**Kick-off: column loader for sheet metal**

Builders of laser cutting cells ask us for a loader that they can bolt down beside their cutter and sell as part of the cell. It is a floor-standing column with one swinging arm. It takes the top sheet off a stack and lays it on the cutting table.

**Work**
- Payload 300 kg; sheets up to 3,000 x 1,500 x 8 mm in steel, stainless and aluminium, often oiled. It must never take two at once.
- Stack and table centres are 3,000 mm apart. The sheet must arrive with the heading it left with, within 3 mm.
- Pick from 300 mm above the floor; carry at 1,050 mm, over a 900 mm table.
- One sheet a minute, for 20,000 hours.
- At its alarm point the grip still holds twice the load. It keeps the sheet if power or air fails, or if someone breaks the guard and the machine stops.

**Site**
- Foot within a 1,000 mm square, on concrete with M16 anchors.
- Height at most 2,600 mm. Mass at most 1,250 kg, for our customers' fork-lifts.
- 400 V three-phase, 1,150 W installed by nameplate; air at 6 bar.
- Dry hall, 5 to 40 °C, with oil mist and grinding dust. The cell is guarded and exchanges 24 V signals with the loader.

**Business**
- 120 a year. Factory cost at most 18,000 euros, bought parts included; the cell builders compare us with a hoist and an operator.
- We are a plate and welding shop with our own machining. Our largest mill takes work 2.5 m long, and this volume pays for no casting patterns or press tools.

**Design reasoning**

**What a 3 m sheet asks of one arm**

The largest steel sheet weighs 3 x 1.5 x 0.008 x 7,850 = 283 kg, and a stainless one up to 288 kg, so 300 kg covers it. With an arm of 2,100 mm, a 3,000 mm transfer takes 46° to each side (2 x 2,100 x sin 45.6°). I allow 60°.

I estimate 210 kg for the arm with its head, 100 kg for the gripping frame, 100 kg for the carriage and 40 kg for the swing drive and link. The wrist reaches 335 + 2,100 = 2,435 mm from the column's centre. With arm, frame and sheet all counted there, the column sees at most 610 x 9.81 x 2.435 = 14.6 kN m.

**Keeping the heading without a third motor**

A servo at the wrist could hold the sheet square. But the lift needs 600 W, the swing 400 W and the 24 V supply 120 W, which leaves 30 W of the 1,150. A third axis would also add a drive and cables to the cost.

I use a parallelogram instead. A 45 mm tube, 2,100 mm between its eyes like the arm, joins the carriage to a lever on the frame. Its pins sit 390 mm to the side of each axis and 20 mm toward the column. Without those 20 mm the tube would strike the wrist's neck before the swing dampers are fully squeezed. The link's effective lever falls to 178 mm at +60°, so play in its rod ends counts most there.

**Lifting 750 kg with 600 W**

Carriage, arm, frame, swing drive, link and sheet weigh 750 kg, or 7.4 kN; friction and speeding up add 0.75 kN. The 600 W servo gives 1.91 N m x 300 x 0.66 / 0.052 m = 7.3 kN, so it can't lift them alone. A 109 kg counterweight inside the column brings the need down to about 7.05 kN. Balancing the whole empty arm would add some 340 kg and break the mass limit.

A ball screw could lift the carriage, but the counterweight would still need chains, and one nut would hold everything. Two 12B roller chains do both jobs. Each breaks at 28.9 kN, so either alone holds nearly four times the load. Disc springs share the load between them, and a slack or broken chain lets its bolt drop 8 mm before a sensor. The worm gearbox hangs on the column's side with the motor below it, which keeps the height down. It locates the drive shaft, whose far bearing floats 2 mm in its cap.

The carriage runs on two size-45 rails with four long blocks, 360 mm apart in height. With the arm straight ahead, its moment puts about 19 kN on each block; at 60° it is 15 kN sideways and 10 kN of pull. Only one rail lies against a shoulder; the other is aligned to it.

**Swinging with a strut**

Frame and sheet at 2.1 m, plus the arm, make about 2,100 kg m². Reaching 28°/s in 2 s takes 510 N m, or 560 with friction. A gearbox at the pivot with 8 arcmin of play would lose 4.9 mm at the wrist, and a low-backlash one of that torque is dear.

A 32 x 20 ball screw between an outrigger on the carriage and the arm does it instead. The 400 W servo drives it through a 4:1 gearbox and a 2:1 belt: 1.27 x 8 x 2π x 0.82 / 0.02 = 2.6 kN. The lever is 279 mm at +46°, which gives 730 N m, and 502 mm at best. At +60° it is 194 mm and 510 N m; there only the drive's peak covers a 2 s ramp. On the longest lever the motor turns at 5,900 rpm, under its limit of 6,000. Play of 0.1 mm in the strut costs 0.75 mm at the wrist at +46°.

Polyurethane dampers meet the arm at 60.5° and take its 250 J.

**A box arm on a hollow pin**

The arm is a welded S235 box, 390 mm deep, with 6 mm webs and 8 mm flanges. Its root sees under 20 MPa, and 300 kg bends the box by 0.3 mm. The hub's cheeks pass through the end plate and are welded to both flanges; otherwise the root moment would bend that plate.

The 80 mm pin runs in two spherical roller bearings 377 mm apart, with at most 33 kN sideways on each; the lower one also carries 6 kN of weight. They align themselves, so welded brackets will do. The pin is hollow for the air hose and signal lead.

**Taking one sheet, and keeping it**

Stainless and aluminium rule out magnets. Twelve flat 120 mm suction cups stand on sprung stems with 25 mm of travel, and three bellows cups hang on a hinged bar at one end. Two 40 mm cylinders lift that bar by about 56 mm, to peel the top sheet off the oiled one below.

With the alarm at -55 kPa, the area inside the lips holds 0.148 m² x 55,000 = 8.1 kN, 2.8 times the load. The vacuum valve opens without power, the ejector has a check valve, and an 8 litre reservoir sits in the arm's tip.

Four of the five cup rows are strapped to two 60 x 40 x 3 tubes, which need no holes for them; the peel bar hangs on forks welded to their ends. If the rows share the sheet's weight evenly, the tubes see about 41 MPa at the saddle.

**Plate work for 120 a year**

Cost and volume point to laser-cut plate, tabs and fillet welds rather than castings. The column is a 380 x 320 mm box of 10 mm plate with an inner web for the rails. It sees about 16 MPa at worst, with the arm half swung out, so stiffness sets it. Welding moves plates, so seats for rails, gearbox and bearings are cut afterwards. The mast is 2,295 mm long and goes on our mill before it is set on its base. The arm's root is machined before it goes into the arm.

Pins and shafts are turned, tubes sawn, covers bent from sheet. Carriage plate, brackets and rail web are S355. Rails, bearings, screw, gearboxes, chains and vacuum parts are bought.

**Leads, dust and service**

An energy chain of 55 mm radius hangs between the rails and dips into the column's foot. From the carriage, air and signals go down the pivot pin and through a conduit in the arm. Bellows close the column's front, and pivot and wrist bearings are sealed. The electrical cabinet hangs on the column's back. A small shelf is welded to one side.

Assembly starts with the anchored column and rails. Then come counterweight, hoist, carriage and chains. The arm is hoisted in and the pin dropped through it. Frame, link, screw drive, head and cabinet follow. Chain nuts are set through two covered windows, and the belt comes off without removing the screw.

**Check against the brief**

Four changes called for below are not yet in the model that follows, and all hold up its release: the lift's catch, the double-sheet sensor, a stronger peel and a gentler stop.

- Payload 300 kg: not shown. The lift has only 3% in hand at its rating, or 25 kg on masses that are still estimates; the parts must be weighed, and the counterweight enlarged if they are heavier. A 125% load test must confirm it.
- Sheet size: the cups span about 2,270 x 960 mm; how far thin sheets sag beyond them is to be tested.
- Transfer 3,000 mm: met; 60° each way gives 3,637 mm.
- Heading, and placing within 3 mm: to be tested.
- Heights 300 and 1,050 mm: met; the cups work from 245 to 1,255 mm.
- One sheet a minute: met; 33 s of lifting, 11 s of swinging and 4 s of gripping make 48 s.
- One sheet at a time: missed. Peeling can fail unnoticed, so the frame also needs a double-sheet sensor that stops the lift; one that reads all three metals up to 8 mm has still to be found. The peeling itself is to be tested on oiled stacks, but for 8 mm steel the cylinders are too weak: they lift the bar with 2 x 630 x 67 / 180 = 470 N, and the 0.45 m of sheet beyond it weighs 420 N, before the bar's own weight and any bending. They must grow, or thick sheets be parted another way.
- Grip at twice the load: not shown for every row. All fifteen cups together hold 2.8 times. The three bellows cups set the alarm point: at -45 kPa they would hold only 1.8 times an even fifth of a full load, at -55 kPa they hold 1.8 x 55 / 45 = 2.2 times. The price is an alarm that sounds sooner when the air fails. The 2.2 is enough only while the three carry no more than 22% of the load (a fifth x 2.2 / 2), and the sheet's end overhangs them, so how the rows share it is to be worked out and tested, and that test must confirm the setting; above 22%, that row needs larger cups.
- Holding without power or air: provided for; the time is to be tested.
- Stop on a broken guard: the vacuum stays on. I expect 0.4 s in mid swing, longer near the ends; to be tested. At -55 kPa that takes friction of 300 x 2.6 / 5,200 = 0.15 under the cups, and oil may leave 0.1, so the stop must be made gentler or a full sheet can slide.
- Foot: met, 840 mm square with M16 anchors. Height: met, 2,325 mm.
- Mass: met by estimate as drawn, about 1,000 kg plus the counterweight's 109, of 1,250; the catch and its share of counterweight may add 141 kg at most.
- Power: met, 1,120 W by nameplate. Air and 24 V signals: met; their sockets are in the cabinet's floor, beside the 400 V inlet.
- Dust and temperature: to be tested.
- 20,000 hours, or 2.4 million swings: to be tested. The outrigger's root welds are the weak spot. I estimate 3.9 million swings with 2 s ramps, but one million if every swing uses the rated force, so the ramps must stay at 2 s.
- Cost: not costed; it must be priced against the 18,000 euros before release. Two servos instead of three, self-aligning bearings and welded plate serve it.

One need beyond the brief's list is missed: the lift isn't safe to work under. Either chain covers for the other, but both hang on one shaft, gearbox and brake; for those I rely on the guarded cell. That doesn't protect whoever goes in to change a stack or clean the cups, so the carriage needs a catch that grips the column or its rails if it falls, whatever has failed above it. Its holding force is to be worked out and tested with a full load, and the counterweight must grow by its mass, because the lift has only 25 kg in hand.

design.py (build123d, millimetres) builds the pieces and their assembly, and ends with product, the parts list, where each made piece names the folder of its shop programs. Its other words: bodies: what moves as one, the first standing still; joins: how the copies of a body hold; joints: a tree, each at 0 in the pose drawn; stops: copies that meet at the end of a range; loops: pins that close a linkage; couples: gears, screws, belts and cables; springs: their two ends; cables: drawn only; order: each copy with the way it comes from, and how far; show: about six seconds of the product at work; stands: false if it is held, hung or bolted down; mounted: what a wall, door or bench holds; slings: cloth or cord fast to two bodies; yearly: how many are made in a year; spec: the ratings, loads, sizes and flows of such a product; drives: what moves each axis; tools: tool points with their payload. Part 1 of 6:

FILE: design.py
"""Column swing-arm sheet loader, 300 kg: chain lift, ball-screw swing, parallelogram wrist, 15 suction cups."""

import math

from build123d import *


# ---------------------------------------------------------------- sizes
# Heights are from the floor, with the lift where it is drawn. The column's front faces -x.

# axes
LIFT_DOWN, LIFT_UP = 700, 330  # from buffer to buffer: all that a column of this height allows
SWING, SWING_LIMIT, SWING_STOP = 34, 60, 60.5  # degrees from straight ahead: as drawn, at most, and where the dampers are met
PIVOT_X, ARM_L = -335, 2100
LINK_OFFSET, LINK_Z = (20, -390), 1316  # from each axis to its link pin; the link clears the neck to 66.4 degrees
PAYLOAD = 300

# column
BASE, BASE_T = 840, 15
ANCHOR_D, ANCHOR_SQUARE, ANCHOR_PITCH = 18, 710, 118  # for M16 floor anchors
COL_X, COL_Y, COL_TOP, WALL = 190, 160, 2310, 10  # half depth, half width, top of the walls, plate
INNER_X, INNER_Y = COL_X - WALL, COL_Y - WALL
FOOT_TOP = 445
GUSSET_L, GUSSET_TOP, GUSSET_T, GUSSET_HOLE, GUSSET_HOLE_AT = 210, 42, 12, 90, 82
WEB_X, WEB_TOP = -127, 2120
WEB_TABS, WEB_TAB_L = [774 + 412 * k for k in range(4)], 180
DECK_TAB_X, DECK_TAB_L, TAB_PLAY = 80, 80, 0.2
HATCH, HATCH_D, HATCH_OPENING, HATCH_CIRCLE, HATCH_T = (35, 1066), 156, 120, 140, 2
GREASE_HOLES, GREASE_D = [(-158, 922), (-158, 1410)], 16
SENSOR_X, SENSOR_Z, SENSOR_HOLES, SENSOR_T, SENSOR_OFFSET = -145, (1072, 1606), 40, 28, 18
# One long flag covers at least one limit sensor all the way, and leaves both bare 10 mm before either buffer.
FLAG_Z = (SENSOR_Z[1] - SENSOR_OFFSET - LIFT_UP + 10, SENSOR_Z[0] + SENSOR_OFFSET + LIFT_DOWN - 10)
LEAD_X, LEAD_D, MOTOR_LEAD_Z = -86, 24, 1885
CAP_SCREWS = [(x, s * (COL_Y - WALL / 2)) for x in (-150, 0, 150) for s in (-1, 1)]
LIP_H, LIP_SCREWS = 34, (-110, 0, 110)
SHELF_Z, SHELF_L, SHELF_OUT, SHELF_LIP, SHELF_T, SHELF_RIB = 1662, 185, 112, 47, 3, 190
TRUNK_Z, TRUNK_D = 790, 70  # where the leads pass from cabinet to column
DUCT_T, DUCT_FOOT, SIDE_DUCT, SIDE_DUCT_L = 2, 540, (-70, -122), 680  # keeps the leads off the counterweight
SPOT = 1  # depth of the seats that are faced after welding

# energy chain: it hangs in a loop between the rails, and dips through the deck into the foot
LOOP_X, LOOP_W, LOOP_H, LOOP_INSIDE, LOOP_R = -153, 48, 15, (42, 10), 55
LOOP_Y, LOOP_BEND_Z, LOOP_ENDS = (45, 45 - 2 * LOOP_R), 435, (645, 1130)  # fixed and moving leg
LOOP_END_L, LOOP_END_T, LOOP_SCREWS, DECK_NOTCH = 40, 6, (-12, 12), (-78, 58)
LOOP_STRAIGHT = 300  # of the moving leg, which never comes into the bend
LIFT_LEADS = {"earth": 4, "sensors": 5, "encoder": 6, "motor": 7, "signal": 7, "air": 8}  # diameters, side by side from the web outward
RISER_X, RISER_Y = WEB_X + 19, {name: 46 - 10 * k for k, name in enumerate(LIFT_LEADS)}  # behind the web
SLOT_Y, SLOT_Z, SLOT_H, RELIEF_Z, RELIEF_SCREWS = (-12, 56), 708, 64, 610, (-16, 58)  # where they pass the web
HANGER_Y, HANGER_T, HANGER_TOP, HANGER_EARTH = -23, 3, 1290, (-145, 1275)

# guides: size-45 profile rails with long blocks
RAIL_Y, RAIL_Z, RAIL_L, RAIL_W, RAIL_H, RAIL_PITCH = 100, 1300, 1620, 45, 38, 105
RAIL_HOLES = [RAIL_PITCH * (k - 7.5) for k in range(16)]
PAD_SEAT, RAIL_PAD, DATUM_PAD = 13, (45, 15), (55, 20)  # only the rail at +y lies against a shoulder; the other is aligned to it
RAIL_X = WEB_X - PAD_SEAT
BLOCK_W, BLOCK_H, BLOCK_L, BLOCK_Z = 86, 70, 171, (1320, 1680)
BLOCK_HOLES = [(a, b) for a in (-40, 40) for b in (-30, 30)]  # M12 x 17, along and across the rail
BUFFER_X, BUFFER_D, BUFFER_H, STOP_T = -163, 30, 20, 40  # the chain anchor meets one at each end of the lift

# hoist: 12B chain
DRIVE_AT, FRONT_IDLER_AT, LOWER_IDLER_AT = (55, 2208), (-94, 2184), (45, 2069)
CHAIN_PITCH, ROLLER_D, CHAIN_Y, CHAIN_LINKS = 19.05, 12.07, 38, 99
DRIVE_TEETH, IDLER_TEETH, TOOTH_W = 17, 19, 11
DRIVE_R, IDLER_R = (CHAIN_PITCH / 2 / math.sin(math.pi / n) for n in (DRIVE_TEETH, IDLER_TEETH))
CHAIN_X, WEIGHT_X = FRONT_IDLER_AT[0] - IDLER_R, LOWER_IDLER_AT[0] - IDLER_R
BEARING_6207 = (35, 72, 17)
SHAFT_D, SHAFT_END_D, SHAFT_COLLAR, AXLE_END_D = 45, 40, CHAIN_Y - TOOTH_W / 2, 30
SPROCKET_L, IDLER_L = 60, 27
KEEPER_X, KEEPER_Z, KEEPER_T, KEEPER_GAP = (-172, 132), 2215, 8, 10  # the gap is from the chain's pitch line
SHAFT_KEYS = [(14, 9, 56, SHAFT_D, s * (SHAFT_COLLAR + SPROCKET_L / 2)) for s in (-1, 1)] + [(12, 8, 100, SHAFT_END_D, -225)]  # DIN 6885: width, height, length, shaft, place
DRIVE_CAP_D, DRIVE_CAP_SPIGOT, DRIVE_CAP_CIRCLE, CAP_T = 125, 90, 108, 12
IDLER_CAP_D, IDLER_CAP_SPIGOT, IDLER_CAP_CIRCLE = 82, 50, 67
REDUCER_W, REDUCER_SPIGOT, REDUCER_CIRCLE, WORM_OFFSET, REDUCER_FLANGE, LIFT_RATIO = 130, 130, 165, 110, 154, 300  # size 110 side flange
REDUCER_Y, REDUCER_FACE = SPOT - COL_Y, 200
LIFT_SERVO = dict(frame=110, length=147, flange=12, spigot=95, circle=130, hole=9, tail=30, plug=86, reach=30, shaft=19, out=35, key=6, rotor=55)
SWING_SERVO = dict(frame=80, length=72, flange=8, spigot=70, circle=90, hole=6, tail=24, plug=56, reach=20, shaft=14, out=30, key=5, rotor=54)
ANCHOR_Z, ANCHOR_T, ANCHOR_SHANK, ANCHOR_EYE, ANCHOR_FLATS = 1540, 20, 76, 16, 15.4
# Each chain pulls on eight disc springs, which share the load out. The bolt of a slack or broken chain drops before its sensor.
DISC, DISCS, DISCS_FREE, DISCS_L, ANCHOR_DROP = (16.3, 34, 2), 8, 22.8, 21, 8
SLACK_AT, SLACK_L = (-167, 1490), 80
CHAIN_START = ANCHOR_Z + ANCHOR_T + ANCHOR_DROP + ANCHOR_EYE
WEIGHT_W, WEIGHT_D, SLAB_T, SLABS, WEIGHT_END_T, TIE_Y = 232, 166, 40, 8, 20, 75
GUIDE_X, GUIDE_T, GUIDE_W, GUIDE_Z = -35, 12, 25, (520, 1990)
SHOE_Y, SHOE_T, SHOE_HOLES = 105, 5, (-18, 18)

# carriage
CAR_Z, CAR_Y, CAR_T, CAR_SEAT = (1220, 1836), 148, 25, 6
CAR_BACK = RAIL_X - BLOCK_H
CAR_FRONT = CAR_BACK + CAR_SEAT - CAR_T
CHEEK_X, BOX_Z, BOX_SIDE, BOX_NOSE, BOX_WALL, LID_T = (-263, -193), 1745, -420, -497, 5, 3
BOX_TOP, BOX_CORNER = CAR_Z[1] - LID_T, CAR_Y + 5 + BOX_NOSE + BOX_WALL - BOX_SIDE
LID_SCREWS = [(x, s * (CAR_Y + WALL / 2)) for x in (-260, -390) for s in (-1, 1)]
BRACKET_T, LOWER_BRACKET_Z, BRACKET_RIB_Y = 20, 1300, 46
CAR_LEADS = SWING_LEAD, HEAD_LEAD, SENSOR_LEAD = [(-40, 1420, 30), (0, 1802, 30), (-32, 1252, 10)]  # y, z, diameter
WINDOW_Y, WINDOW_H, COVER, COVER_SCREWS = (12, 90), 70, (96, 98, 3), [(80, -43), (80, 43)]  # a window to each chain's nuts
SENSOR_BOX, BOX_SCREWS, BOX_SOCKETS, COUPLER_SCREWS = (80, 36, 20), [(-18, -12), (18, -12)], (-27, -9, 9, 27), [(-22, 0), (22, 0)]
TOOLING_HOLES = [(0, 1370), (0, 1690)]  # hold the plate on the mill
FLOOR_TOOLING = [(x, y) for x in (-150, 150) for y in (-130, 130)]  # likewise the head's floor
RING_TOOLING = [(x, y) for x in (-85, 85) for y in (-100, 100)]  # likewise the saddle
CHEEK_LEAD, ANCHOR_LEAD, CLAMP_AT, CLAMP_EAR = (-242, 1506), (-191, 11), (-270, -400), 22
BRACKET_LEAD, RELIEF_D = (-242, 0), 14
SWING_SENSORS = [(-45, 100), (2, 110), (2, -110)]  # about the pivot: home, and the limits, which the arm's flange covers beyond the range
# The loaded arm's 250 J squeeze a damper by 11 mm, with 55 kN; it then stands at 65.6 degrees, and no metal meets before 66.2.
DAMPER, DAMPER_Y, DAMPER_BACK, DAMPER_SCREWS = (40, 116, 56), 124, 8, (-25, 25)
STOP_PAD, STOP_PAD_X = (40, 110), 86  # on each web, over the arm's end plate
BELLOWS_X, BELLOWS_W, BELLOWS_T, FRAME_T = (-204, -180), 292, 1, 2
BELLOWS_FRAME_W, BELLOWS_SCREW_X, BELLOWS_SCREWS = BELLOWS_X[1] - CAR_FRONT, 9.5, (-135, -45, 45, 135)
LOWER_BELLOWS = (FOOT_TOP + FRAME_T, CAR_Z[0] - FRAME_T, 30, (15, 18))  # from, to, pleats, and those with a stiffening strip
UPPER_BELLOWS = (CAR_Z[1] + FRAME_T, COL_TOP - LIP_H - FRAME_T, 30)

# swing pivot: two self-aligning roller bearings, which need no setting and bear with the welded brackets; the upper one floats
PIN_BORE, BEARING_22216, SEAL_D, SEAL_T, SEAL_RING_T, PIVOT_FLOAT = 30, (80, 140, 33), 110, 12, 17, 2
PIN_D = BEARING_22216[0]
HUB_D, HUB_Z, HUB_SCREW_Z, DOG, DOG_HOLE = 130, (1384, 1692), (1520, 1640), (8.5, 6), 8.6
PIVOT_BEARING_Z = (HUB_Z[0] - SEAL_RING_T - BEARING_22216[2], HUB_Z[1] + SEAL_RING_T + PIVOT_FLOAT)
HOUSING_D, HOUSING_H, HOUSING_SPIGOT, HOUSING_CIRCLE = 162, 61, 25, 74
HOUSING_Z, CARTRIDGE_SEAT = LOWER_BRACKET_Z + BRACKET_T, BOX_Z + BRACKET_T
CARTRIDGE_Z, CARTRIDGE_FLANGE, CARTRIDGE_CIRCLE, CARTRIDGE_T, CARTRIDGE_NIPPLE = HUB_Z[1] + 4, 208, 186, 10, (-52, 0)
PIN_Z = (PIVOT_BEARING_Z[0], CARTRIDGE_SEAT + CARTRIDGE_T)

# arm, in its own frame: x from the pivot to the wrist, y toward the swing drive
ARM_Y, ARM_Z, ARM_WEB, ARM_FLANGE, ARM_PROUD = 90, (1340, 1730), 6, 8, 5
ARM_ROOT, ARM_END_X, ARM_END_T, BULKHEAD_X, DIAPHRAGM_X = 86, 94, 12, 1904, (620, 1120, 1620)
ARM_INSIDE = (ARM_Z[0] + ARM_PROUD + ARM_FLANGE, ARM_Z[1] - ARM_PROUD - ARM_FLANGE)
NOSE_Z, NOSE_T, NOSE_D = (HUB_Z[0] + 8, HUB_Z[1] - 8), 12, 150
CHEEK_END, CHEEK_MOUTH = 300, 200  # the nose's cheeks run on inside the arm, from flange to flange
CONDUIT_D, CONDUIT_X, CONDUIT_L = 25, 16, 1900  # from the pin's bore to the head
TANK_D, TANK_L, TANK_Z, TANK_EARS, DUCT_Z = 150, 480, 1615, [(y, z) for y in (-66, 66) for z in (-66, 66)], 1450  # 8 litres
EYE_X, EYE_Y, SCREW_Z, LUG_T, LUG_GAP, CLEVIS_PAD = 1645, 135, 1415, 12, 13.25, (130, 90, 8)
HEAD_Y, HEAD_T, HEAD_Z, HEAD_KNEE = 162, 2, (1353, 1795), 1430
HEAD_BACK, HEAD_FOOT, HEAD_BROW, HEAD_FRONT, HEAD_HOLE_Z = 1775, 1910, 2130, 2272, 1412
HEAD_LIP = ARM_Z[1] + 3
FLOOR_Z, FLOOR_T, FLOOR_BORE, HEAD_SCREWS = 1352, 20, 230, (1960, 2230)
HEAD_UNITS = {  # x, z, side of the arm, width, height, depth
    "Ejector": (2060, 1620, 1, 70, 130, 50), "Valve block": (1970, 1570, 1, 70, 110, 55),
    "Vacuum valve": (1975, 1575, -1, 60, 130, 58), "Vacuum switch": (2060, 1640, -1, 34, 40, 40),
    "Dump valve": (2130, 1500, 1, 44, 70, 55)}
EAR = 7  # from a bought unit's case to its fixing screws
WEB_WINDOW = (1975, 1442, 90)

# wrist: crossed roller ring RU228G; its inner ring is counterbored from above, its outer ring from below
RING_Z, RING_BORE, RING_D, RING_T, RING_INNER, RING_OUTER = 1301, 160, 295, 35, 184, 270
RING_SINK = (17.5, 11)
NECK_D = 304

# swing drive, in its own frame: x from the trunnion to the rod end, y toward the motor
TRUNNION = (-290, -500)
OUTRIGGER_GAP, OUTRIGGER_WEB_X, OUTRIGGER_WEB_END = 130, -250, -360
TRUNNION_BLOCK, TRUNNION_D, BUSH_D, BUSH_L, TRUNNION_CIRCLE = (64, 90, 124), 20, 26, 20, 42
BEARING_7205, SCREW_CAP_CIRCLE, BEARING_NIP = (25, 52, 15), 70, 0.2  # the bearings stand proud, so that the cap clamps them
BELT_BOX_X, BELT_BOX_Y, BELT_BOX_H, BELT_BOX_FLOOR = (32, 80), (-52, 166), 112, 10
BELT_BOX_BOLTS, BELT_BOX_DOWELS = [(y, z) for y in (-26, 26) for z in (-32, 32)], [(0, -37), (0, 37)]
BELT_COVER_SCREWS, MOTOR_PLATE_SCREWS = ([(y, z) for y in ys for z in (-50, 50)] for ys in ((-30,), (57, 144)))
BELT_SETTING = 1.5  # the motor plate slides so far each way to tension the belt
BELT_CENTRES, BELT_W, PULLEY_X, PULLEY_L, PULLEY_TEETH = 121, 20, 53, 25, (48, 24)  # HTD 425-5M
GEARBOX_L, GEARBOX_RATIO, GEARBOX_SHAFT, GEARBOX_OUT = 72, 4, 19, 35  # its two faces are those of an 80 mm motor
# The screw turns at 740 rpm at most, under two thirds of the strut's whirling speed. The nut has room for over 66 degrees each way.
SCREW_D, SCREW_LEAD, SCREW_L, SCREW_TAIL = 32, 20, 1020, -47
NUT_D, NUT_L, NUT_FLANGE, NUT_FLANGE_T, NUT_CIRCLE, NUT_TO_EYE = 50, 80, 80, 12, 65, 1108  # SFS 3220
NUT_FLATS, NUT_HOLE_ANGLES = 62, (-45, 0, 45, 135, 180, 225)  # DIN 69051, form B
SCREW_PILOT = (20, 4)  # centres the guide on the screw's free end
SLEEVE_L, SLEEVE_GRIP, PUSH_TUBE, LINK_TUBE = 100, 20, (50, 5), (45, 2.5)
EYE_BORE, EYE_W, ROD_END_W, EYE_TO_PLUG, PLUG_L, LINK_SPACER = 20, 25, 18, 48, 40, 11.5
PUSH_TUBE_L = NUT_TO_EYE - NUT_FLANGE_T - SLEEVE_L + SLEEVE_GRIP - EYE_TO_PLUG - PLUG_L
LINK_TUBE_L = ARM_L - 2 * (EYE_TO_PLUG + PLUG_L)

# saddle and frame, in their own frame about the wrist axis
SADDLE_D, SADDLE_TOP, SADDLE_FLANGE, SADDLE_BOX, LEVER_T = 290, 1298, 13, (55, 70), 12
LEVER_TOP = LINK_Z - EYE_W / 2 - LINK_SPACER  # the link tube passes over it
SADDLE_X, SADDLE_Y, SADDLE_BASE_T, SADDLE_HOLE_Z = 257, 255, 12, 1240
BEAM_Y, BEAM_Z, BEAM_X, BEAM_H, BAR, TUBE_WALL, TUBE_R = 205, 1108, (-735, 1110), 60, 40, 3, 5
SADDLE_Z = (BEAM_Z + BEAM_H + SADDLE_BASE_T, SADDLE_TOP - SADDLE_FLANGE)
BAR_X, BAR_L, BAR_PAD_T = (-705, -281, 469, 1061), 930, 8
BAR_Z = BEAM_Z - BAR_PAD_T - BAR
STRAP_T, STRAP_HALF, STRAP_HOLE, STRAP_END, STRAP_GAP = 3, BAR / 2 + 0.2, 38, 47, 1
SADDLE_STRAP_X, SADDLE_STRAP_W, SADDLE_STRAP_HOLES = 215, 80, (-22, 22)
CUP_Y, CUP_Z, CUP_D, CUP_OFFSET, HOLDER_T = (-422, 0, 422), 935, 120, 46, 6
CUP_H, BELLOWS_CUP_H, CUP_BOSS, STEM_GRIP = 32, 52, 18, 12
STEM_D, STEM_BORE, STEM_L, STEM_THREAD, STEM_TRAVEL, GUIDE_TOP = 10, 5, 144, 24, 25, 1100
SPRING_WIRE, SPRING_D, SPRING_L, SPRING_FREE, SPRING_COILS = 1.2, 16.4, 50, 62, 8
TEE_Y, TEE_HOLES, MANIFOLD_HOLES, SHEET_SENSOR = -75, (-11, 11), (-40, 40), (CUP_OFFSET, 34)
PEEL_PIVOT, PEEL_EYE, PEEL_ANCHOR = (-869, 1133), (-1027, 1215), (-752, 1190)
PEEL_X, PEEL_Z, POST_L, POST_PINS = -1049, 1027, 113, (1120, 1155)
PEEL_ANGLE, PEEL_SWIVEL = 18.4, 15  # the bar hangs on the upper pin, so that its cups rise straight
PEEL_PIN_D, PEEL_BUSH_D, FORK_T, PEEL_CHEEK_T, PEEL_STROKE, PEEL_STEM_L, PEEL_THREAD = 12, 18, 5, 4, 25, 111, 40

# cabinet, in its own frame: x from its back, z from its floor
CAB_AT, CAB_D, CAB_Y, CAB_H, CAB_T, CAB_RETURN = (COL_X + 8, -30, 665), 260, 250, 1000, 1.5, 20
CAB_RAIL_Z, CAB_RAIL_T, CAB_BOLT_Y = (705, 1490), 8, 178
CAB_BOLTS = [(s * CAB_BOLT_Y - CAB_AT[1], z - CAB_AT[2]) for z in CAB_RAIL_Z for s in (-1, 1)]
KEYHOLE_D, KEYHOLE_L = 15, 14  # the cabinet hangs on its upper screws before they are tightened
PANEL_STUDS = [(y, z) for y in (-205, 205) for z in (70, 950)]
CAB_TRUNK = (-CAB_AT[1], TRUNK_Z - CAB_AT[2])
GASKET_FREE, GASKET_T, DOOR_LIP, PANEL_STANDOFF, PANEL_T = 22.5, 20, 14, 13, 2
HINGE_AT, HINGE_Z, DOOR_OPEN, LATCHES = (CAB_D - 1, CAB_Y + 6), (120, 820), 204.5, [(45 - CAB_Y, z) for z in (200, 800)]
FAN_AT, VENT_AT, GRILLE, GRILLE_OPENING, GRILLE_HOLES = (163, 822), (140, 178), 130, 104, 116
RESET_AT, TOWER_AT, INLETS, PANEL_HOLE = (168, 494), (114, 160), [(150, -120), (150, 150), (150, 15)], 22.5
SCREEN_AT, SCREEN_OPENING, SCREEN_HOLES, STOP_AT, ISOLATOR_AT = (0, 720), (112, 86), (124, 98), (60, 540), (-110, 330)
DOOR_WIRES, DOOR_TIE_Y, TIE_DROP, TIE_H = [(326, 133.5), (335, 165), (720, 135), (540, 135), (468, 135)], 205, 50, 9  # height, and place on the side wall
EARTH_AT = [(-150, 150), (60, 420), (60, -60)]  # on the panel, the door and the floor
PANEL_UNITS = [  # piece, y, z
    ("Braking resistor", -135, 850), ("Lift drive", -80, 850), ("Swing drive", 10, 850), ("Braking resistor", 85, 850), ("Mains filter", 155, 850),
    ("Controller", -120, 630), ("Power supply", 30, 630), ("Safety relay", 110, 630),
    ("Breaker set", -130, 430), ("Contactor", 0, 430), ("Contactor", 60, 430), ("Terminal strip", -50, 260), ("Air regulator", 175, 300)]
UNIT_SIZES = {  # width, height, depth
    "Lift drive": (60, 170, 170), "Swing drive": (50, 170, 150), "Braking resistor": (40, 170, 25), "Mains filter": (50, 170, 70),
    "Controller": (150, 90, 80), "Power supply": (60, 120, 110), "Safety relay": (24, 100, 115), "Breaker set": (110, 85, 70),
    "Contactor": (45, 80, 90), "Terminal strip": (300, 50, 45), "Air regulator": (45, 150, 60),
    **{name: row[3:] for name, row in HEAD_UNITS.items()}}

# standard fasteners
PITCH = {3: 0.5, 4: 0.7, 5: 0.8, 6: 1, 8: 1.25, 10: 1.5, 12: 1.75, 16: 2, 20: 2.5}
CLEAR = {3: 3.4, 4: 4.5, 5: 5.5, 6: 6.6, 8: 9, 10: 11, 12: 13.5, 16: 17.5}
HEAD_D = {3: 5.5, 4: 7, 5: 8.5, 6: 10, 8: 13, 10: 16, 12: 18}
BUTTON = {4: (7.6, 2.2), 5: (9.5, 2.75), 6: (10.5, 3.3), 8: (14, 4.4)}
KEY = {3: 2.5, 4: 3, 5: 4, 6: 5, 8: 6, 10: 8, 12: 10}
FLATS = {5: 8, 8: 13, 10: 16, 12: 18, 16: 24, 20: 30, 22: 27}
NUT_H, THIN_NUT_H = 14.8, 8  # M16
CLINCH_HOLE = 5.4  # M4

UP, DOWN, EAST, WEST, NORTH, SOUTH = (0, 0, 1), (0, 0, -1), (1, 0, 0), (-1, 0, 0), (0, 1, 0), (0, -1, 0)
CUT = Mode.SUBTRACT


# ---------------------------------------------------------------- sketching aids

def polar(r, degrees, centre=(0, 0)):
    return centre[0] + r * math.cos(math.radians(degrees)), centre[1] + r * math.sin(math.radians(degrees))


def bolt_circle(d, count, start=0, centre=(0, 0)):
    return [polar(d / 2, start + 360 * k / count, centre) for k in range(count)]


def square(w, h, centre=(0, 0)):
    return [(centre[0] + a * w / 2, centre[1] + b * h / 2) for a in (-1, 1) for b in (-1, 1)]


def both_sides(*half):
    """The corners of an outline that is symmetric about the x axis, from those on its +y side."""
    return [*half, *[(c[0], -c[1], *c[2:]) for c in reversed(half)]]


def joined(arcs):
    """The face inside a row of corners and arcs (start, middle, end), with straight lines between them."""
    edges = []
    for (a, m, b), (following, _, _) in zip(arcs, arcs[1:] + arcs[:1]):
        if (b - a).length > 1e-6:
            edges.append(Edge.make_three_point_arc(a, m, b))
        if (following - b).length > 1e-6:
            edges.append(Edge.make_line(b, following))
    return Face(Wire(edges))


def outline(*corners):
    """A face through corners (x, y), rounded where they are (x, y, radius)."""
    points, arcs = [Vector(c[0], c[1]) for c in corners], []
    for k, (p, c) in enumerate(zip(points, corners)):
        if len(c) < 3:
            arcs.append((p, p, p))
            continue
        a, b = (points[k - 1] - p).normalized(), (points[(k + 1) % len(points)] - p).normalized()
        half = math.acos(a.dot(b)) / 2
        arcs.append((p + a * (c[2] / math.tan(half)), p + (a + b).normalized() * (c[2] / math.sin(half) - c[2]), p + b * (c[2] / math.tan(half))))
    return joined(arcs)


def heading(a, b):
    """The direction of the tangent from wheel a to wheel b (x, y, radius; a positive radius is passed anticlockwise)."""
    return math.degrees(math.atan2(b[1] - a[1], b[0] - a[0]) + math.asin((a[2] - b[2]) / math.dist(a[:2], b[:2])))


def wrap(*wheels):
    """The face inside a band laid anticlockwise round wheels (x, y, radius) and corners (x, y)."""
    wheels, arcs = [(*w, 0)[:3] for w in wheels], []
    for k, w in enumerate(wheels):
        start = heading(wheels[k - 1], w)
        turn = (heading(w, wheels[(k + 1) % len(wheels)]) - start) % 360
        arcs.append(tuple(Vector(*polar(w[2], start + f * turn - 90, w)) for f in (0, 0.5, 1)))
    return joined(arcs)


def folded(t, r, *line):
    """The section of a sheet t thick that lies left of a line of corners, with bends of inside radius r."""
    points = [Vector(*p) for p in line]
    ways = [(b - a).normalized() for a, b in zip(points, points[1:])]
    near, far = [], []
    for p, a, b in zip(points, ways[:1] + ways, ways + ways[-1:]):
        q = p + Vector(-a.Y - b.Y, a.X + b.X) * (t / (1 + a.dot(b)))
        turn = a.cross(b).Z
        near.append((p.X, p.Y, r + t * (turn > 0))[:3 if abs(turn) > 1e-9 else 2])
        far.append((q.X, q.Y, r + t * (turn < 0))[:3 if abs(turn) > 1e-9 else 2])
    return outline(*near, *reversed(far))


def chamfered(profile):
    """A turned profile's corners (diameter, z) or (diameter, z, chamfer) as plain (radius, z)."""
    points, out = [Vector(c[0] / 2, c[1]) for c in profile], []
    for k, (p, c) in enumerate(zip(points, profile)):
        out += [p + (q - p).normalized() * c[2] for q in (points[k - 1], points[(k + 1) % len(points)])] if len(c) > 2 else [p]
    return [(p.X, p.Y) for p in out]


def half_section(profile):
    return Plane.XZ * outline(*chamfered(profile))


def ring(bore, d, length, edge=0.5):
    return [(bore, 0, edge), (d, 0, edge), (d, length, edge), (bore, length, edge)]


def holes(d, points):
    with Locations(*points):
        Circle(d / 2, mode=CUT)


def rectangle(x0, x1, y0, y1, r=0, mode=Mode.ADD):
    with Locations(((x0 + x1) / 2, (y0 + y1) / 2)):
        RectangleRounded(abs(x1 - x0), abs(y1 - y0), r, mode=mode) if r else Rectangle(abs(x1 - x0), abs(y1 - y0), mode=mode)


def block(x0, x1, y0, y1, z0, z1, mode=Mode.ADD):
    with Locations(((x0 + x1) / 2, (y0 + y1) / 2, (z0 + z1) / 2)):
        Box(abs(x1 - x0), abs(y1 - y0), abs(z1 - z0), mode=mode)


def rods(d, start, end, points=((0, 0),), axis="z", mode=Mode.ADD):
    """Cylinders from start to end along an axis; points are the other two coordinates, in the order x, y, z."""
    middle = (start + end) / 2
    with Locations(*[{"x": (middle, a, b), "y": (a, middle, b), "z": (a, b, middle)}[axis] for a, b in points]):
        Cylinder(d / 2, abs(end - start), rotation={"x": (0, 90, 0), "y": (90, 0, 0), "z": (0, 0, 0)}[axis], mode=mode)


def bores(d, start, end, points=((0, 0),), axis="z"):
    rods(d, start, end, points, axis, CUT)


def tapped(d, start, end, points=((0, 0),), axis="z"):
    """Blind coarse threads from start to end, with the core drilled three pitches further."""
    bores(d, start, end, points, axis)
    bores(d - PITCH[d], end, end + math.copysign(3 * PITCH[d], end - start), points, axis)


def box_section(w, h):
    RectangleRounded(w, h, TUBE_R)
    RectangleRounded(w - 2 * TUBE_WALL, h - 2 * TUBE_WALL, TUBE_R - TUBE_WALL, mode=CUT)


def chain_pins():
    """The pins of a lift chain (x, z), from the carriage over the three sprockets down to the counterweight."""
    wheels = [(CHAIN_X, CHAIN_START, 0), (*FRONT_IDLER_AT, -IDLER_R), (*DRIVE_AT, -DRIVE_R), (*LOWER_IDLER_AT, IDLER_R), (WEIGHT_X, 0, 0)]
    path = [wheels[0][:2]]
    for before, w, after in zip(wheels, wheels[1:], wheels[2:]):
        start = heading(before, w)
        turn = (heading(w, after) - start) % math.copysign(360, w[2])
        path += [polar(w[2], start + turn * k / 400 - 90, w) for k in range(401)]
    path.append(wheels[-1][:2])
    pins, k = path[:1], 1
    while len(pins) <= CHAIN_LINKS:
        while math.dist(pins[-1], path[k]) < CHAIN_PITCH:
            k += 1
        a, way = Vector(*path[k - 1]) - Vector(*pins[-1]), (Vector(*path[k]) - Vector(*path[k - 1])).normalized()
        p = a + way * (math.sqrt(a.dot(way) ** 2 - a.dot(a) + CHAIN_PITCH ** 2) - a.dot(way))
        pins.append((pins[-1][0] + p.X, pins[-1][1] + p.Y))
    return pins


CHAIN_PINS = chain_pins()
CHAIN_WRAP = range(21, 61)  # the pins that neither anchor rises to


def sprocket_tip(teeth):
    return round(CHAIN_PITCH / math.sin(math.pi / teeth) + 8)


def sprocket_outline(teeth):
    """ISO 606 teeth: a seat for each roller, and flanks struck from the neighbouring seats."""
    seat, pitch_r, tip = ROLLER_D / 2 + 0.15, CHAIN_PITCH / 2 / math.sin(math.pi / teeth), sprocket_tip(teeth) / 2
    flank, step = CHAIN_PITCH - seat, 360 / teeth
    here, following = Vector(pitch_r, 0), Vector(*polar(pitch_r, step))
    foot = here + (following - here).normalized() * seat
    crest = Vector(*polar(tip, step - math.degrees(math.acos((tip ** 2 + pitch_r ** 2 - flank ** 2) / (2 * tip * pitch_r)))))
    middle = following + ((foot + crest) / 2 - following).normalized() * flank
    left = [Vector(p.X, -p.Y) for p in (crest, middle, foot)]
    gap = [left, (left[2], Vector(pitch_r - seat, 0), foot), (foot, middle, crest),
           (crest, Vector(*polar(tip, step / 2)), left[0].rotate(Axis.Z, step))]
    return joined([tuple(p.rotate(Axis.Z, step * k) for p in arc) for k in range(teeth) for arc in gap])


# ---------------------------------------------------------------- column

ANCHOR_HOLES = sorted({p for s in (-1, 1) for a in (ANCHOR_PITCH, 2 * ANCHOR_PITCH, ANCHOR_SQUARE / 2) for t in (-1, 1)
                       for p in ((t * a, s * ANCHOR_SQUARE / 2), (s * ANCHOR_SQUARE / 2, t * a))})
DECK_SCREWS = [(BELLOWS_X[0] + BELLOWS_FRAME_W - BELLOWS_SCREW_X, y) for y in (-135, -95, 95, 135)]


def make_base_plate():
    with BuildPart() as p:
        with BuildSketch():
            RectangleRounded(BASE, BASE, 5)
            holes(ANCHOR_D, ANCHOR_HOLES)
        extrude(amount=BASE_T)
    return p.part


def make_gusset():
    with BuildPart() as p:
        with BuildSketch():
            add(outline((0, 10), (10, 0), (GUSSET_L, 0), (GUSSET_L, 6), (GUSSET_TOP, FOOT_TOP - BASE_T), (0, FOOT_TOP - BASE_T)))
            holes(GUSSET_HOLE, [(GUSSET_HOLE_AT, GUSSET_HOLE_AT)])
        extrude(amount=GUSSET_T)
    return p.part


def column_side():
    """What both side plates share: the outline, the slots for the tabs of web and deck, and the greasing holes."""
    rectangle(-COL_X, COL_X, BASE_T, COL_TOP)
    with Locations(*[(WEB_X + WALL / 2, z) for z in WEB_TABS]):
        Rectangle(WALL + TAB_PLAY, WEB_TAB_L + TAB_PLAY, mode=CUT)
    with Locations(*[(s * DECK_TAB_X, FOOT_TOP - WALL / 2) for s in (-1, 1)]):
        Rectangle(DECK_TAB_L + TAB_PLAY, WALL + TAB_PLAY, mode=CUT)
    holes(GREASE_D, GREASE_HOLES)


def make_drive_side():
    with BuildPart() as p:
        with BuildSketch():
            column_side()
            holes(REDUCER_SPIGOT, [DRIVE_AT])
            holes(CLEAR[10], bolt_circle(REDUCER_CIRCLE, 4, 45, DRIVE_AT))
            holes(AXLE_END_D, [FRONT_IDLER_AT, LOWER_IDLER_AT])
            holes(LEAD_D, [(LEAD_X, z) for z in (*SENSOR_Z, MOTOR_LEAD_Z)])
            holes(5, [(SENSOR_X, z + s * SENSOR_HOLES / 2) for z in SENSOR_Z for s in (-1, 1)])
        extrude(amount=WALL)
        bores(REDUCER_FACE + 2, WALL - SPOT, WALL, [DRIVE_AT])
        tapped(5, COL_TOP, COL_TOP - 12, [(x, WALL / 2) for x, y in CAP_SCREWS if y > 0], "y")
    return p.part


def make_cap_side():
    with BuildPart() as p:
        with BuildSketch():
            column_side()
            holes(DRIVE_CAP_SPIGOT, [DRIVE_AT])
            holes(8, bolt_circle(DRIVE_CAP_CIRCLE, 6, 0, DRIVE_AT))
            for centre in (FRONT_IDLER_AT, LOWER_IDLER_AT):
                holes(IDLER_CAP_SPIGOT, [centre])
                holes(6, bolt_circle(IDLER_CAP_CIRCLE, 4, 0, centre))
            holes(HATCH_OPENING, [HATCH])
            holes(5, bolt_circle(HATCH_CIRCLE, 4, 45, HATCH))
        extrude(amount=WALL)
        tapped(5, COL_TOP, COL_TOP - 12, [(x, WALL / 2) for x, y in CAP_SCREWS if y > 0], "y")
    return p.part


def make_column_back():
    with BuildPart() as p:
        with BuildSketch():
            rectangle(-INNER_Y, INNER_Y, BASE_T, COL_TOP)
            holes(TRUNK_D, [(0, TRUNK_Z)])
        extrude(amount=WALL)
    return p.part


def make_column_front():
    with BuildPart() as p:
        with BuildSketch():
            rectangle(-INNER_Y, INNER_Y, BASE_T, FOOT_TOP)
        extrude(amount=WALL)
    return p.part


def make_column_web():
    with BuildPart() as p:
        with BuildSketch():
            rectangle(-INNER_Y, INNER_Y, FOOT_TOP, WEB_TOP)
            with Locations(*[(0, z) for z in WEB_TABS]):
                Rectangle(2 * COL_Y - 1, WEB_TAB_L)
            holes(16, [(s * RAIL_Y, RAIL_Z + z) for s in (-1, 1) for z in RAIL_HOLES])  # room for the rail pads' tap
            rectangle(*SLOT_Y, SLOT_Z - SLOT_H / 2, SLOT_Z + SLOT_H / 2, 10, CUT)
            holes(CLEAR[5], [(y, RELIEF_Z) for y in RELIEF_SCREWS])
        extrude(amount=WALL)
    return p.part


def make_column_deck():
    with BuildPart() as p:
        with BuildSketch():
            Rectangle(2 * INNER_X, 2 * INNER_Y)
            with Locations((-DECK_TAB_X, 0), (DECK_TAB_X, 0)):
                Rectangle(DECK_TAB_L, 2 * COL_Y - 1)
            holes(40, [(INNER_X - 50, 0)])  # vents the foot
            rectangle(-INNER_X, WEB_X, *DECK_NOTCH, mode=CUT)
            holes(5, DECK_SCREWS)
        extrude(amount=WALL)
    return p.part


def rail_pad(w, t):
    with BuildPart() as p:
        block(-RAIL_L / 2, RAIL_L / 2, RAIL_W / 2 - w, RAIL_W / 2, 0, t)
        block(-RAIL_L / 2, RAIL_L / 2, -RAIL_W / 2, RAIL_W / 2, PAD_SEAT, t, CUT)
        bores(12, 0, t, [(x, 0) for x in RAIL_HOLES])
    return p.part


def make_rail_pad():
    return rail_pad(*RAIL_PAD)


def make_datum_pad():
    return rail_pad(*DATUM_PAD)


def make_guide_bar():
    with BuildPart() as p:
        with BuildSketch():
            Rectangle(GUIDE_T, GUIDE_W)
        extrude(amount=GUIDE_Z[1] - GUIDE_Z[0])
    return p.part


def make_stop_block():
    with BuildPart() as p:
        with BuildSketch(Plane.YZ):
            rectangle(-BUFFER_D / 2, BUFFER_D / 2, 0, STOP_T)
        extrude(amount=WEB_X - BUFFER_X + BUFFER_D / 2)
        tapped(8, STOP_T, STOP_T - 16, [(WEB_X - BUFFER_X, 0)])
    return p.part


LOOP_HOLES = [[(LOOP_X + x, z - LOOP_END_L / 2) for x in LOOP_SCREWS] for z in LOOP_ENDS]
LOOP_SEATS = (LOOP_Y[0] - LOOP_H / 2 - LOOP_END_T, LOOP_Y[1] + LOOP_H / 2 + LOOP_END_T)


def make_loop_bracket():
    with BuildPart() as p:
        with BuildSketch():
            rectangle(LOOP_X - LOOP_W / 2, WEB_X, LOOP_ENDS[0] - LOOP_END_L, LOOP_ENDS[0])
            holes(CLEAR[5], LOOP_HOLES[0])
        extrude(amount=HANGER_T)
    return p.part


def make_side_duct():
    x, y = SIDE_DUCT
    with BuildPart() as p:
        with BuildSketch():
            add(folded(DUCT_T, DUCT_T, (x, -INNER_Y), (x, y), (WEB_X + WALL + 2, y)))
        extrude(amount=SIDE_DUCT_L)
    return p.part


def make_cabinet_rail():
    with BuildPart() as p:
        with BuildSketch():
            RectangleRounded(2 * CAB_BOLT_Y + 26, 45, 3)
            holes(8, [(-CAB_BOLT_Y, 0), (CAB_BOLT_Y, 0)])
        extrude(amount=CAB_RAIL_T)
    return p.part


def make_shelf():
    with BuildPart() as p:
        with BuildSketch(Plane.YZ):
            add(folded(SHELF_T, SHELF_T, (0, 0), (-SHELF_OUT, 0), (-SHELF_OUT, -SHELF_LIP)))
        extrude(amount=SHELF_L)
    return p.part


def make_shelf_rib():
    with BuildPart() as p:
        with BuildSketch():
            add(outline((0, 0), (SHELF_T - SHELF_OUT, 0, 5), (SHELF_T - SHELF_OUT, -60), (-8, -SHELF_RIB), (0, -SHELF_RIB)))
        extrude(amount=6)
    return p.part


def make_top_cap():
    with BuildPart() as p:
        with BuildSketch():
            Rectangle(2 * COL_X, 2 * COL_Y)
            holes(CLEAR[5], CAP_SCREWS)
        extrude(amount=WALL)
    return p.part


def make_chain_keeper():
    # keeps a slack chain on the front idler and the drive sprocket
    with BuildPart() as p:
        with BuildSketch():
            rectangle(*KEEPER_X, KEEPER_Z, COL_TOP)
            add(wrap((*FRONT_IDLER_AT, IDLER_R + KEEPER_GAP), (*DRIVE_AT, DRIVE_R + KEEPER_GAP)), mode=CUT)
        extrude(amount=KEEPER_T)
    return p.part


def make_cap_lip():
    with BuildPart() as p:
        with BuildSketch():
            Rectangle(2 * INNER_Y - 2, LIP_H)
            holes(5, [(y, 0) for y in LIP_SCREWS])
        extrude(amount=WALL)
    return p.part


def make_hatch():
    with BuildPart() as p:
        with BuildSketch():
            Circle(HATCH_D / 2)
            holes(CLEAR[5], bolt_circle(HATCH_CIRCLE, 4, 45))
        extrude(amount=HATCH_T)
    return p.part


def make_bellows_frame():
    with BuildPart() as p:
        with BuildSketch():
            rectangle(0, BELLOWS_FRAME_W, -BELLOWS_W / 2, BELLOWS_W / 2, 2)
            holes(CLEAR[5], [(BELLOWS_SCREW_X, y) for y in BELLOWS_SCREWS])
        extrude(amount=FRAME_T)
    return p.part


def make_deck_frame():
    with BuildPart() as p:
        with BuildSketch():
            rectangle(BELLOWS_X[0], BELLOWS_X[0] + BELLOWS_FRAME_W, -BELLOWS_W / 2, BELLOWS_W / 2, 2)
            rectangle(-INNER_X, WEB_X, *DECK_NOTCH, mode=CUT)
            holes(CLEAR[5], DECK_SCREWS)
        extrude(amount=FRAME_T)
    return p.part


def make_bellows_angle():
    with BuildPart() as p:
        with BuildSketch(Plane.XZ):
            add(folded(FRAME_T, FRAME_T, (-16, -FRAME_T), (0, -FRAME_T), (0, 26)))
        extrude(amount=BELLOWS_W / 2, both=True)
        bores(CLEAR[5], -FRAME_T, 0, [(y, LIP_H / 2) for y in LIP_SCREWS], "x")
    return p.part


# ---------------------------------------------------------------- hoist

SHAFT_TIP, SHAFT_SEAT = REDUCER_Y - REDUCER_W + 1, INNER_Y - 4
DRIVE_SHAFT = [(0, SHAFT_TIP), (SHAFT_END_D - 0.02, SHAFT_TIP, 1), (SHAFT_END_D - 0.02, REDUCER_Y), (SHAFT_D - 0.02, REDUCER_Y, 1),
               (SHAFT_D - 0.02, -SHAFT_COLLAR),
               (54, -SHAFT_COLLAR, 0.5), (54, SHAFT_COLLAR, 0.5), (SHAFT_D - 0.02, SHAFT_COLLAR), (SHAFT_D - 0.02, SHAFT_SEAT, 1),
               (BEARING_6207[0] + 0.01, SHAFT_SEAT),
               (BEARING_6207[0] + 0.01, SHAFT_SEAT + BEARING_6207[2], 1), (0, SHAFT_SEAT + BEARING_6207[2])]
DRIVE_SPROCKET = [(SHAFT_D, 0, 1), (sprocket_tip(DRIVE_TEETH), 0, 1), (sprocket_tip(DRIVE_TEETH), TOOTH_W, 1), (76, TOOTH_W, 1), (76, SPROCKET_L, 1),
                  (SHAFT_D, SPROCKET_L, 1)]
CLIP_Z, CLIP_T = BEARING_6207[2] / 2, 2.5  # DIN 472, 72 mm
IDLER_BORE = BEARING_6207[1] - 0.03
IDLER_SPROCKET = [(63, -IDLER_L / 2, 0.5), (88, -IDLER_L / 2, 1), (88, -TOOTH_W / 2, 1), (sprocket_tip(IDLER_TEETH), -TOOTH_W / 2, 1),
                  (sprocket_tip(IDLER_TEETH), TOOTH_W / 2, 1),
                  (88, TOOTH_W / 2, 1), (88, IDLER_L / 2, 1), (IDLER_BORE, IDLER_L / 2, 0.5), (IDLER_BORE, CLIP_Z + 2.65), (75, CLIP_Z + 2.65),
                  (75, CLIP_Z),
                  (IDLER_BORE, CLIP_Z), (IDLER_BORE, -CLIP_Z), (63, -CLIP_Z)]
AXLE_TOP, AXLE_SOCKET = COL_Y + 6, 6.4  # the axle has 0.4 mm of end play between the welded sides, its spacers 1 mm
IDLER_AXLE = [(0, -COL_Y), (AXLE_END_D - 0.03, -COL_Y, 1), (AXLE_END_D - 0.03, -INNER_Y), (BEARING_6207[0] - 0.02, -INNER_Y, 0.5),
              (BEARING_6207[0] - 0.02, AXLE_TOP, 1), (0, AXLE_TOP)]
SPACER_TUBE, INNER_SPACER_L, OUTER_SPACER_L = (42.4, 3.2), 2 * (CHAIN_Y - CLIP_Z), INNER_Y - CHAIN_Y - CLIP_Z - 0.5
SHAFT_FLOAT = 2  # the reducer locates the drive shaft; the far bearing floats in its cap
DRIVE_CAP_SOCKET = SHAFT_SEAT + BEARING_6207[2] + SHAFT_FLOAT - COL_Y
DRIVE_CAP_FLOOR = DRIVE_CAP_SOCKET + 1.5
DRIVE_CAP = [(BEARING_6207[1], -15, 0.5), (DRIVE_CAP_SPIGOT - 0.05, -15, 1), (DRIVE_CAP_SPIGOT - 0.05, 0), (DRIVE_CAP_D, 0, 0.5),
             (DRIVE_CAP_D, CAP_T, 2), (36, CAP_T), (36, 18, 3),
             (8, 18), (8, DRIVE_CAP_FLOOR), (63, DRIVE_CAP_FLOOR), (63, DRIVE_CAP_SOCKET), (BEARING_6207[1], DRIVE_CAP_SOCKET)]
IDLER_CAP = [(BEARING_6207[0], -WALL, 0.5), (IDLER_CAP_SPIGOT - 0.05, -WALL, 1), (IDLER_CAP_SPIGOT - 0.05, 0), (IDLER_CAP_D, 0, 0.5),
             (IDLER_CAP_D, CAP_T, 2), (0, CAP_T),
             (0, AXLE_SOCKET), (BEARING_6207[0], AXLE_SOCKET)]
ANCHOR_BOLT = [(0, -ANCHOR_EYE - ANCHOR_SHANK), (16, -ANCHOR_EYE - ANCHOR_SHANK, 1.5), (16, -ANCHOR_EYE), (19, -ANCHOR_EYE, 0.5), (19, 8, 1.5),
               (0, 8)]
ANCHOR_FLAT_L, CHAIN_PIN_D = 11, 5.72


def make_drive_shaft():
    with BuildPart() as p:
        revolve(half_section(DRIVE_SHAFT), Axis.Z)
        for w, h, length, d, z in SHAFT_KEYS:
            with BuildSketch(Plane.YZ.offset(d / 2 - h / 2 - 1)):
                with Locations((0, z)):
                    SlotOverall(length, w, rotation=90)
            extrude(amount=h, mode=CUT)
        tapped(12, SHAFT_TIP, SHAFT_TIP + 24)
    return p.part


def make_drive_sprocket():
    w, h = SHAFT_KEYS[0][:2]
    with BuildPart() as p:
        revolve(half_section(DRIVE_SPROCKET), Axis.Z)
        extrude(sprocket_outline(DRIVE_TEETH), SPROCKET_L, dir=UP, mode=Mode.INTERSECT)
        block(0, SHAFT_D / 2 + h / 2 - 0.7, -w / 2, w / 2, 0, SPROCKET_L, CUT)
        bores(8, 0, 40, [(0, (TOOTH_W + SPROCKET_L) / 2)], "x")
    return p.part


def make_idler_sprocket():
    with BuildPart() as p:
        revolve(half_section(IDLER_SPROCKET), Axis.Z)
        extrude(sprocket_outline(IDLER_TEETH), IDLER_L, both=True, mode=Mode.INTERSECT)
    return p.part


def make_idler_axle():
    with BuildPart() as p:
        revolve(half_section(IDLER_AXLE), Axis.Z)
    return p.part


def round_tube(d, wall, length):
    with BuildPart() as p:
        with BuildSketch():
            Circle(d / 2)
            Circle(d / 2 - wall, mode=CUT)
        extrude(amount=length)
    return p.part

def make_inner_spacer():
    return round_tube(*SPACER_TUBE, INNER_SPACER_L)


def make_outer_spacer():
    return round_tube(*SPACER_TUBE, OUTER_SPACER_L)


def make_drive_cap():
    with BuildPart() as p:
        revolve(half_section(DRIVE_CAP), Axis.Z)
        bores(CLEAR[8], 0, CAP_T, bolt_circle(DRIVE_CAP_CIRCLE, 6))
    return p.part


def make_idler_cap():
    with BuildPart() as p:
        revolve(half_section(IDLER_CAP), Axis.Z)
        bores(CLEAR[6], 0, CAP_T, bolt_circle(IDLER_CAP_CIRCLE, 4))
    return p.part


def make_shaft_washer():
    with BuildPart() as p:
        with BuildSketch():
            Circle(24)
            Circle(CLEAR[12] / 2, mode=CUT)
        extrude(amount=5)
    return p.part


def make_anchor_bolt():
    with BuildPart() as p:
        revolve(half_section(ANCHOR_BOLT), Axis.Z)
        for s in (-1, 1):
            block(-10, 10, s * ANCHOR_FLATS / 2, s * 10, -ANCHOR_FLAT_L, 8, CUT)  # takes a 12B connecting link
        bores(5.8, -10, 10, axis="y")
    return p.part


def make_weight_slab():
    with BuildPart() as p:
        with BuildSketch():
            RectangleRounded(WEIGHT_D, WEIGHT_W, 10)
            holes(CLEAR[16], [(0, -TIE_Y), (0, TIE_Y)])
        extrude(amount=SLAB_T)
    return p.part


def make_weight_end():
    with BuildPart() as p:
        with BuildSketch():
            RectangleRounded(WEIGHT_D, WEIGHT_W, 10)
            holes(CLEAR[16], [(0, -TIE_Y), (0, TIE_Y)])
            holes(16, [(0, -CHAIN_Y), (0, CHAIN_Y)])
            holes(6, [(GUIDE_X - WEIGHT_X + x, s * SHOE_Y) for x in SHOE_HOLES for s in (-1, 1)])
        extrude(amount=WEIGHT_END_T)
    return p.part


def make_guide_shoe():
    with BuildPart() as p:
        with BuildSketch():
            rectangle(-30, 30, -13, 35, 4)
            rectangle(-GUIDE_T / 2 - 0.7, GUIDE_T / 2 + 0.7, INNER_Y - GUIDE_W - SHOE_Y - 1, 36, mode=CUT)
            holes(CLEAR[6], [(x, 0) for x in SHOE_HOLES])
        extrude(amount=SHOE_T)
    return p.part


# ---------------------------------------------------------------- carriage

BLOCK_SCREWS = [(s * RAIL_Y + b, z + a) for z in BLOCK_Z for s in (-1, 1) for a, b in BLOCK_HOLES]
# The blocks at +y lie against their seat's inner shoulder; the others have 1 mm of room.
CAR_SEATS = [(s * (RAIL_Y - BLOCK_W / 2 - room), s * (CAR_Y - 2)) for s, room in ((-1, 1), (1, 0))]
BLOCK_SINK = (20, 13)
DAMPER_HOLES = [(s * DAMPER_Y, SCREW_Z + z) for s in (-1, 1) for z in DAMPER_SCREWS]
CAR_HOLES = ([(s * y, SLACK_AT[1] + z) for s in (-1, 1) for y, z in COVER_SCREWS] + [(y, SENSOR_LEAD[1] + z) for y, z in BOX_SCREWS]
             + [(y, HEAD_LEAD[1] + z) for y, z in COUPLER_SCREWS])
OUTRIGGER_ROOT = -CAR_Y - WALL
LINK_FOOT = (PIVOT_X + LINK_OFFSET[0], LINK_OFFSET[1])
CARTRIDGE_SCREWS, CARTRIDGE_DOWELS = bolt_circle(CARTRIDGE_CIRCLE, 6, 30), bolt_circle(CARTRIDGE_CIRCLE, 3, 60)
DOWEL_SEAT, DOWEL_SLIP = 9.98, 10.02


def make_carriage_plate():
    with BuildPart() as p:
        with BuildSketch():
            rectangle(-CAR_Y, CAR_Y, *CAR_Z)
            holes(CLEAR[12], BLOCK_SCREWS)
            holes(CLEAR[10], TOOLING_HOLES)
            for y, z, d in CAR_LEADS:
                holes(d, [(y, z)])
            for s in (-1, 1):
                rectangle(s * WINDOW_Y[0], s * WINDOW_Y[1], SLACK_AT[1] - WINDOW_H / 2, SLACK_AT[1] + WINDOW_H / 2, 12, CUT)
        extrude(amount=CAR_T)
        bores(BLOCK_SINK[0], 0, BLOCK_SINK[1], BLOCK_SCREWS)
        for seat in CAR_SEATS:
            block(*seat, *CAR_Z, CAR_T - CAR_SEAT, CAR_T, CUT)
        bores(8, 0, CAR_T, DAMPER_HOLES)
        tapped(5, 0, 10, CAR_HOLES)
        for z, into in zip(CAR_Z, (10, -10)):
            tapped(5, z, z + into, [(y, BELLOWS_SCREW_X) for y in BELLOWS_SCREWS], "y")
    return p.part


COVER_Y = sum(WINDOW_Y) / 2


def make_window_cover():
    with BuildPart() as p:
        with BuildSketch():
            with Locations((COVER_Y, 0)):
                RectangleRounded(*COVER[:2], 5)
            holes(12.5, [(CHAIN_Y, 0)])
            holes(CLEAR[5], COVER_SCREWS)
        extrude(amount=COVER[2])
    return p.part


def make_loop_hanger():
    half, knee = LOOP_W / 2 - 1, LOOP_ENDS[1] + 1
    with BuildPart() as p:
        with BuildSketch(Plane.YZ.offset(LOOP_X)):
            add(folded(HANGER_T, HANGER_T, (HANGER_Y, HANGER_TOP), (HANGER_Y, knee), (LOOP_SEATS[1], knee), (LOOP_SEATS[1], LOOP_ENDS[1] - LOOP_END_L)))
        extrude(amount=half, both=True)
        block(CAR_FRONT + CAR_T, LOOP_X, HANGER_Y, HANGER_Y + HANGER_T, CAR_Z[0] + 5, HANGER_TOP)
        bores(CLEAR[5], LOOP_SEATS[1], HANGER_Y, LOOP_HOLES[1], "y")
        bores(5, HANGER_Y, HANGER_Y + HANGER_T, [HANGER_EARTH], "y")
    return p.part


def make_carriage_cheek():
    with BuildPart() as p:
        with BuildSketch():
            add(outline((CHEEK_X[1], CAR_Z[0] + 6), (CHEEK_X[1], BOX_TOP), (BOX_SIDE, BOX_TOP), (BOX_SIDE, BOX_Z), (CHEEK_X[0], BOX_Z, 6),
                        (CHEEK_X[0], CAR_Z[0] + 45), (CAR_FRONT - 8, CAR_Z[0] + 6)))
            holes(LEAD_D, [CHEEK_LEAD])
        extrude(amount=WALL)
        tapped(5, BOX_TOP, BOX_TOP - 10, [(x, WALL / 2) for x, y in LID_SCREWS if y > 0], "y")
    return p.part


def make_upper_bracket():
    with BuildPart() as p:
        with BuildSketch():
            add(outline(*both_sides((CAR_FRONT - PIVOT_X, CAR_Y), (BOX_SIDE - 5 - PIVOT_X, CAR_Y), (BOX_NOSE + BOX_WALL - PIVOT_X, BOX_CORNER, 10))))
            Circle(HOUSING_D / 2 + 2, mode=CUT)
            holes(8, CARTRIDGE_SCREWS)
            holes(DOWEL_SEAT, CARTRIDGE_DOWELS)
        extrude(amount=BRACKET_T)
    return p.part


def make_bracket_nose():
    inside = BOX_NOSE + BOX_WALL - PIVOT_X
    with BuildPart() as p:
        with BuildSketch():
            add(folded(BOX_WALL, 6, *reversed(both_sides((BOX_SIDE - PIVOT_X, CAR_Y + 5), (inside, BOX_CORNER)))))
        extrude(amount=BOX_TOP - BOX_Z)
    return p.part


def make_bracket_lid():
    with BuildPart() as p:
        with BuildSketch():
            add(outline(*both_sides((CAR_FRONT - PIVOT_X - 0.5, CAR_Y + WALL), (BOX_SIDE - PIVOT_X - 2, CAR_Y + WALL),
                                    (BOX_NOSE - PIVOT_X, BOX_CORNER + 2, 11))))
            holes(CLEAR[5], [(x - PIVOT_X, y) for x, y in LID_SCREWS])
        extrude(amount=LID_T)
    return p.part


def make_lower_bracket():
    back, (home, left, right) = CAR_FRONT - PIVOT_X, [(*spot, 16) for spot in SWING_SENSORS]
    with BuildPart() as p:
        with BuildSketch():
            add(wrap((back, -115), (back, 115), left, home, (0, 0, 88), right))
            Circle(HOUSING_SPIGOT / 2, mode=CUT)
            holes(CLEAR[10], bolt_circle(HOUSING_CIRCLE, 4, 45))
            holes(12.5, SWING_SENSORS)
            holes(RELIEF_D, [(BRACKET_LEAD[0] - PIVOT_X, BRACKET_LEAD[1])])
        extrude(amount=BRACKET_T)
    return p.part
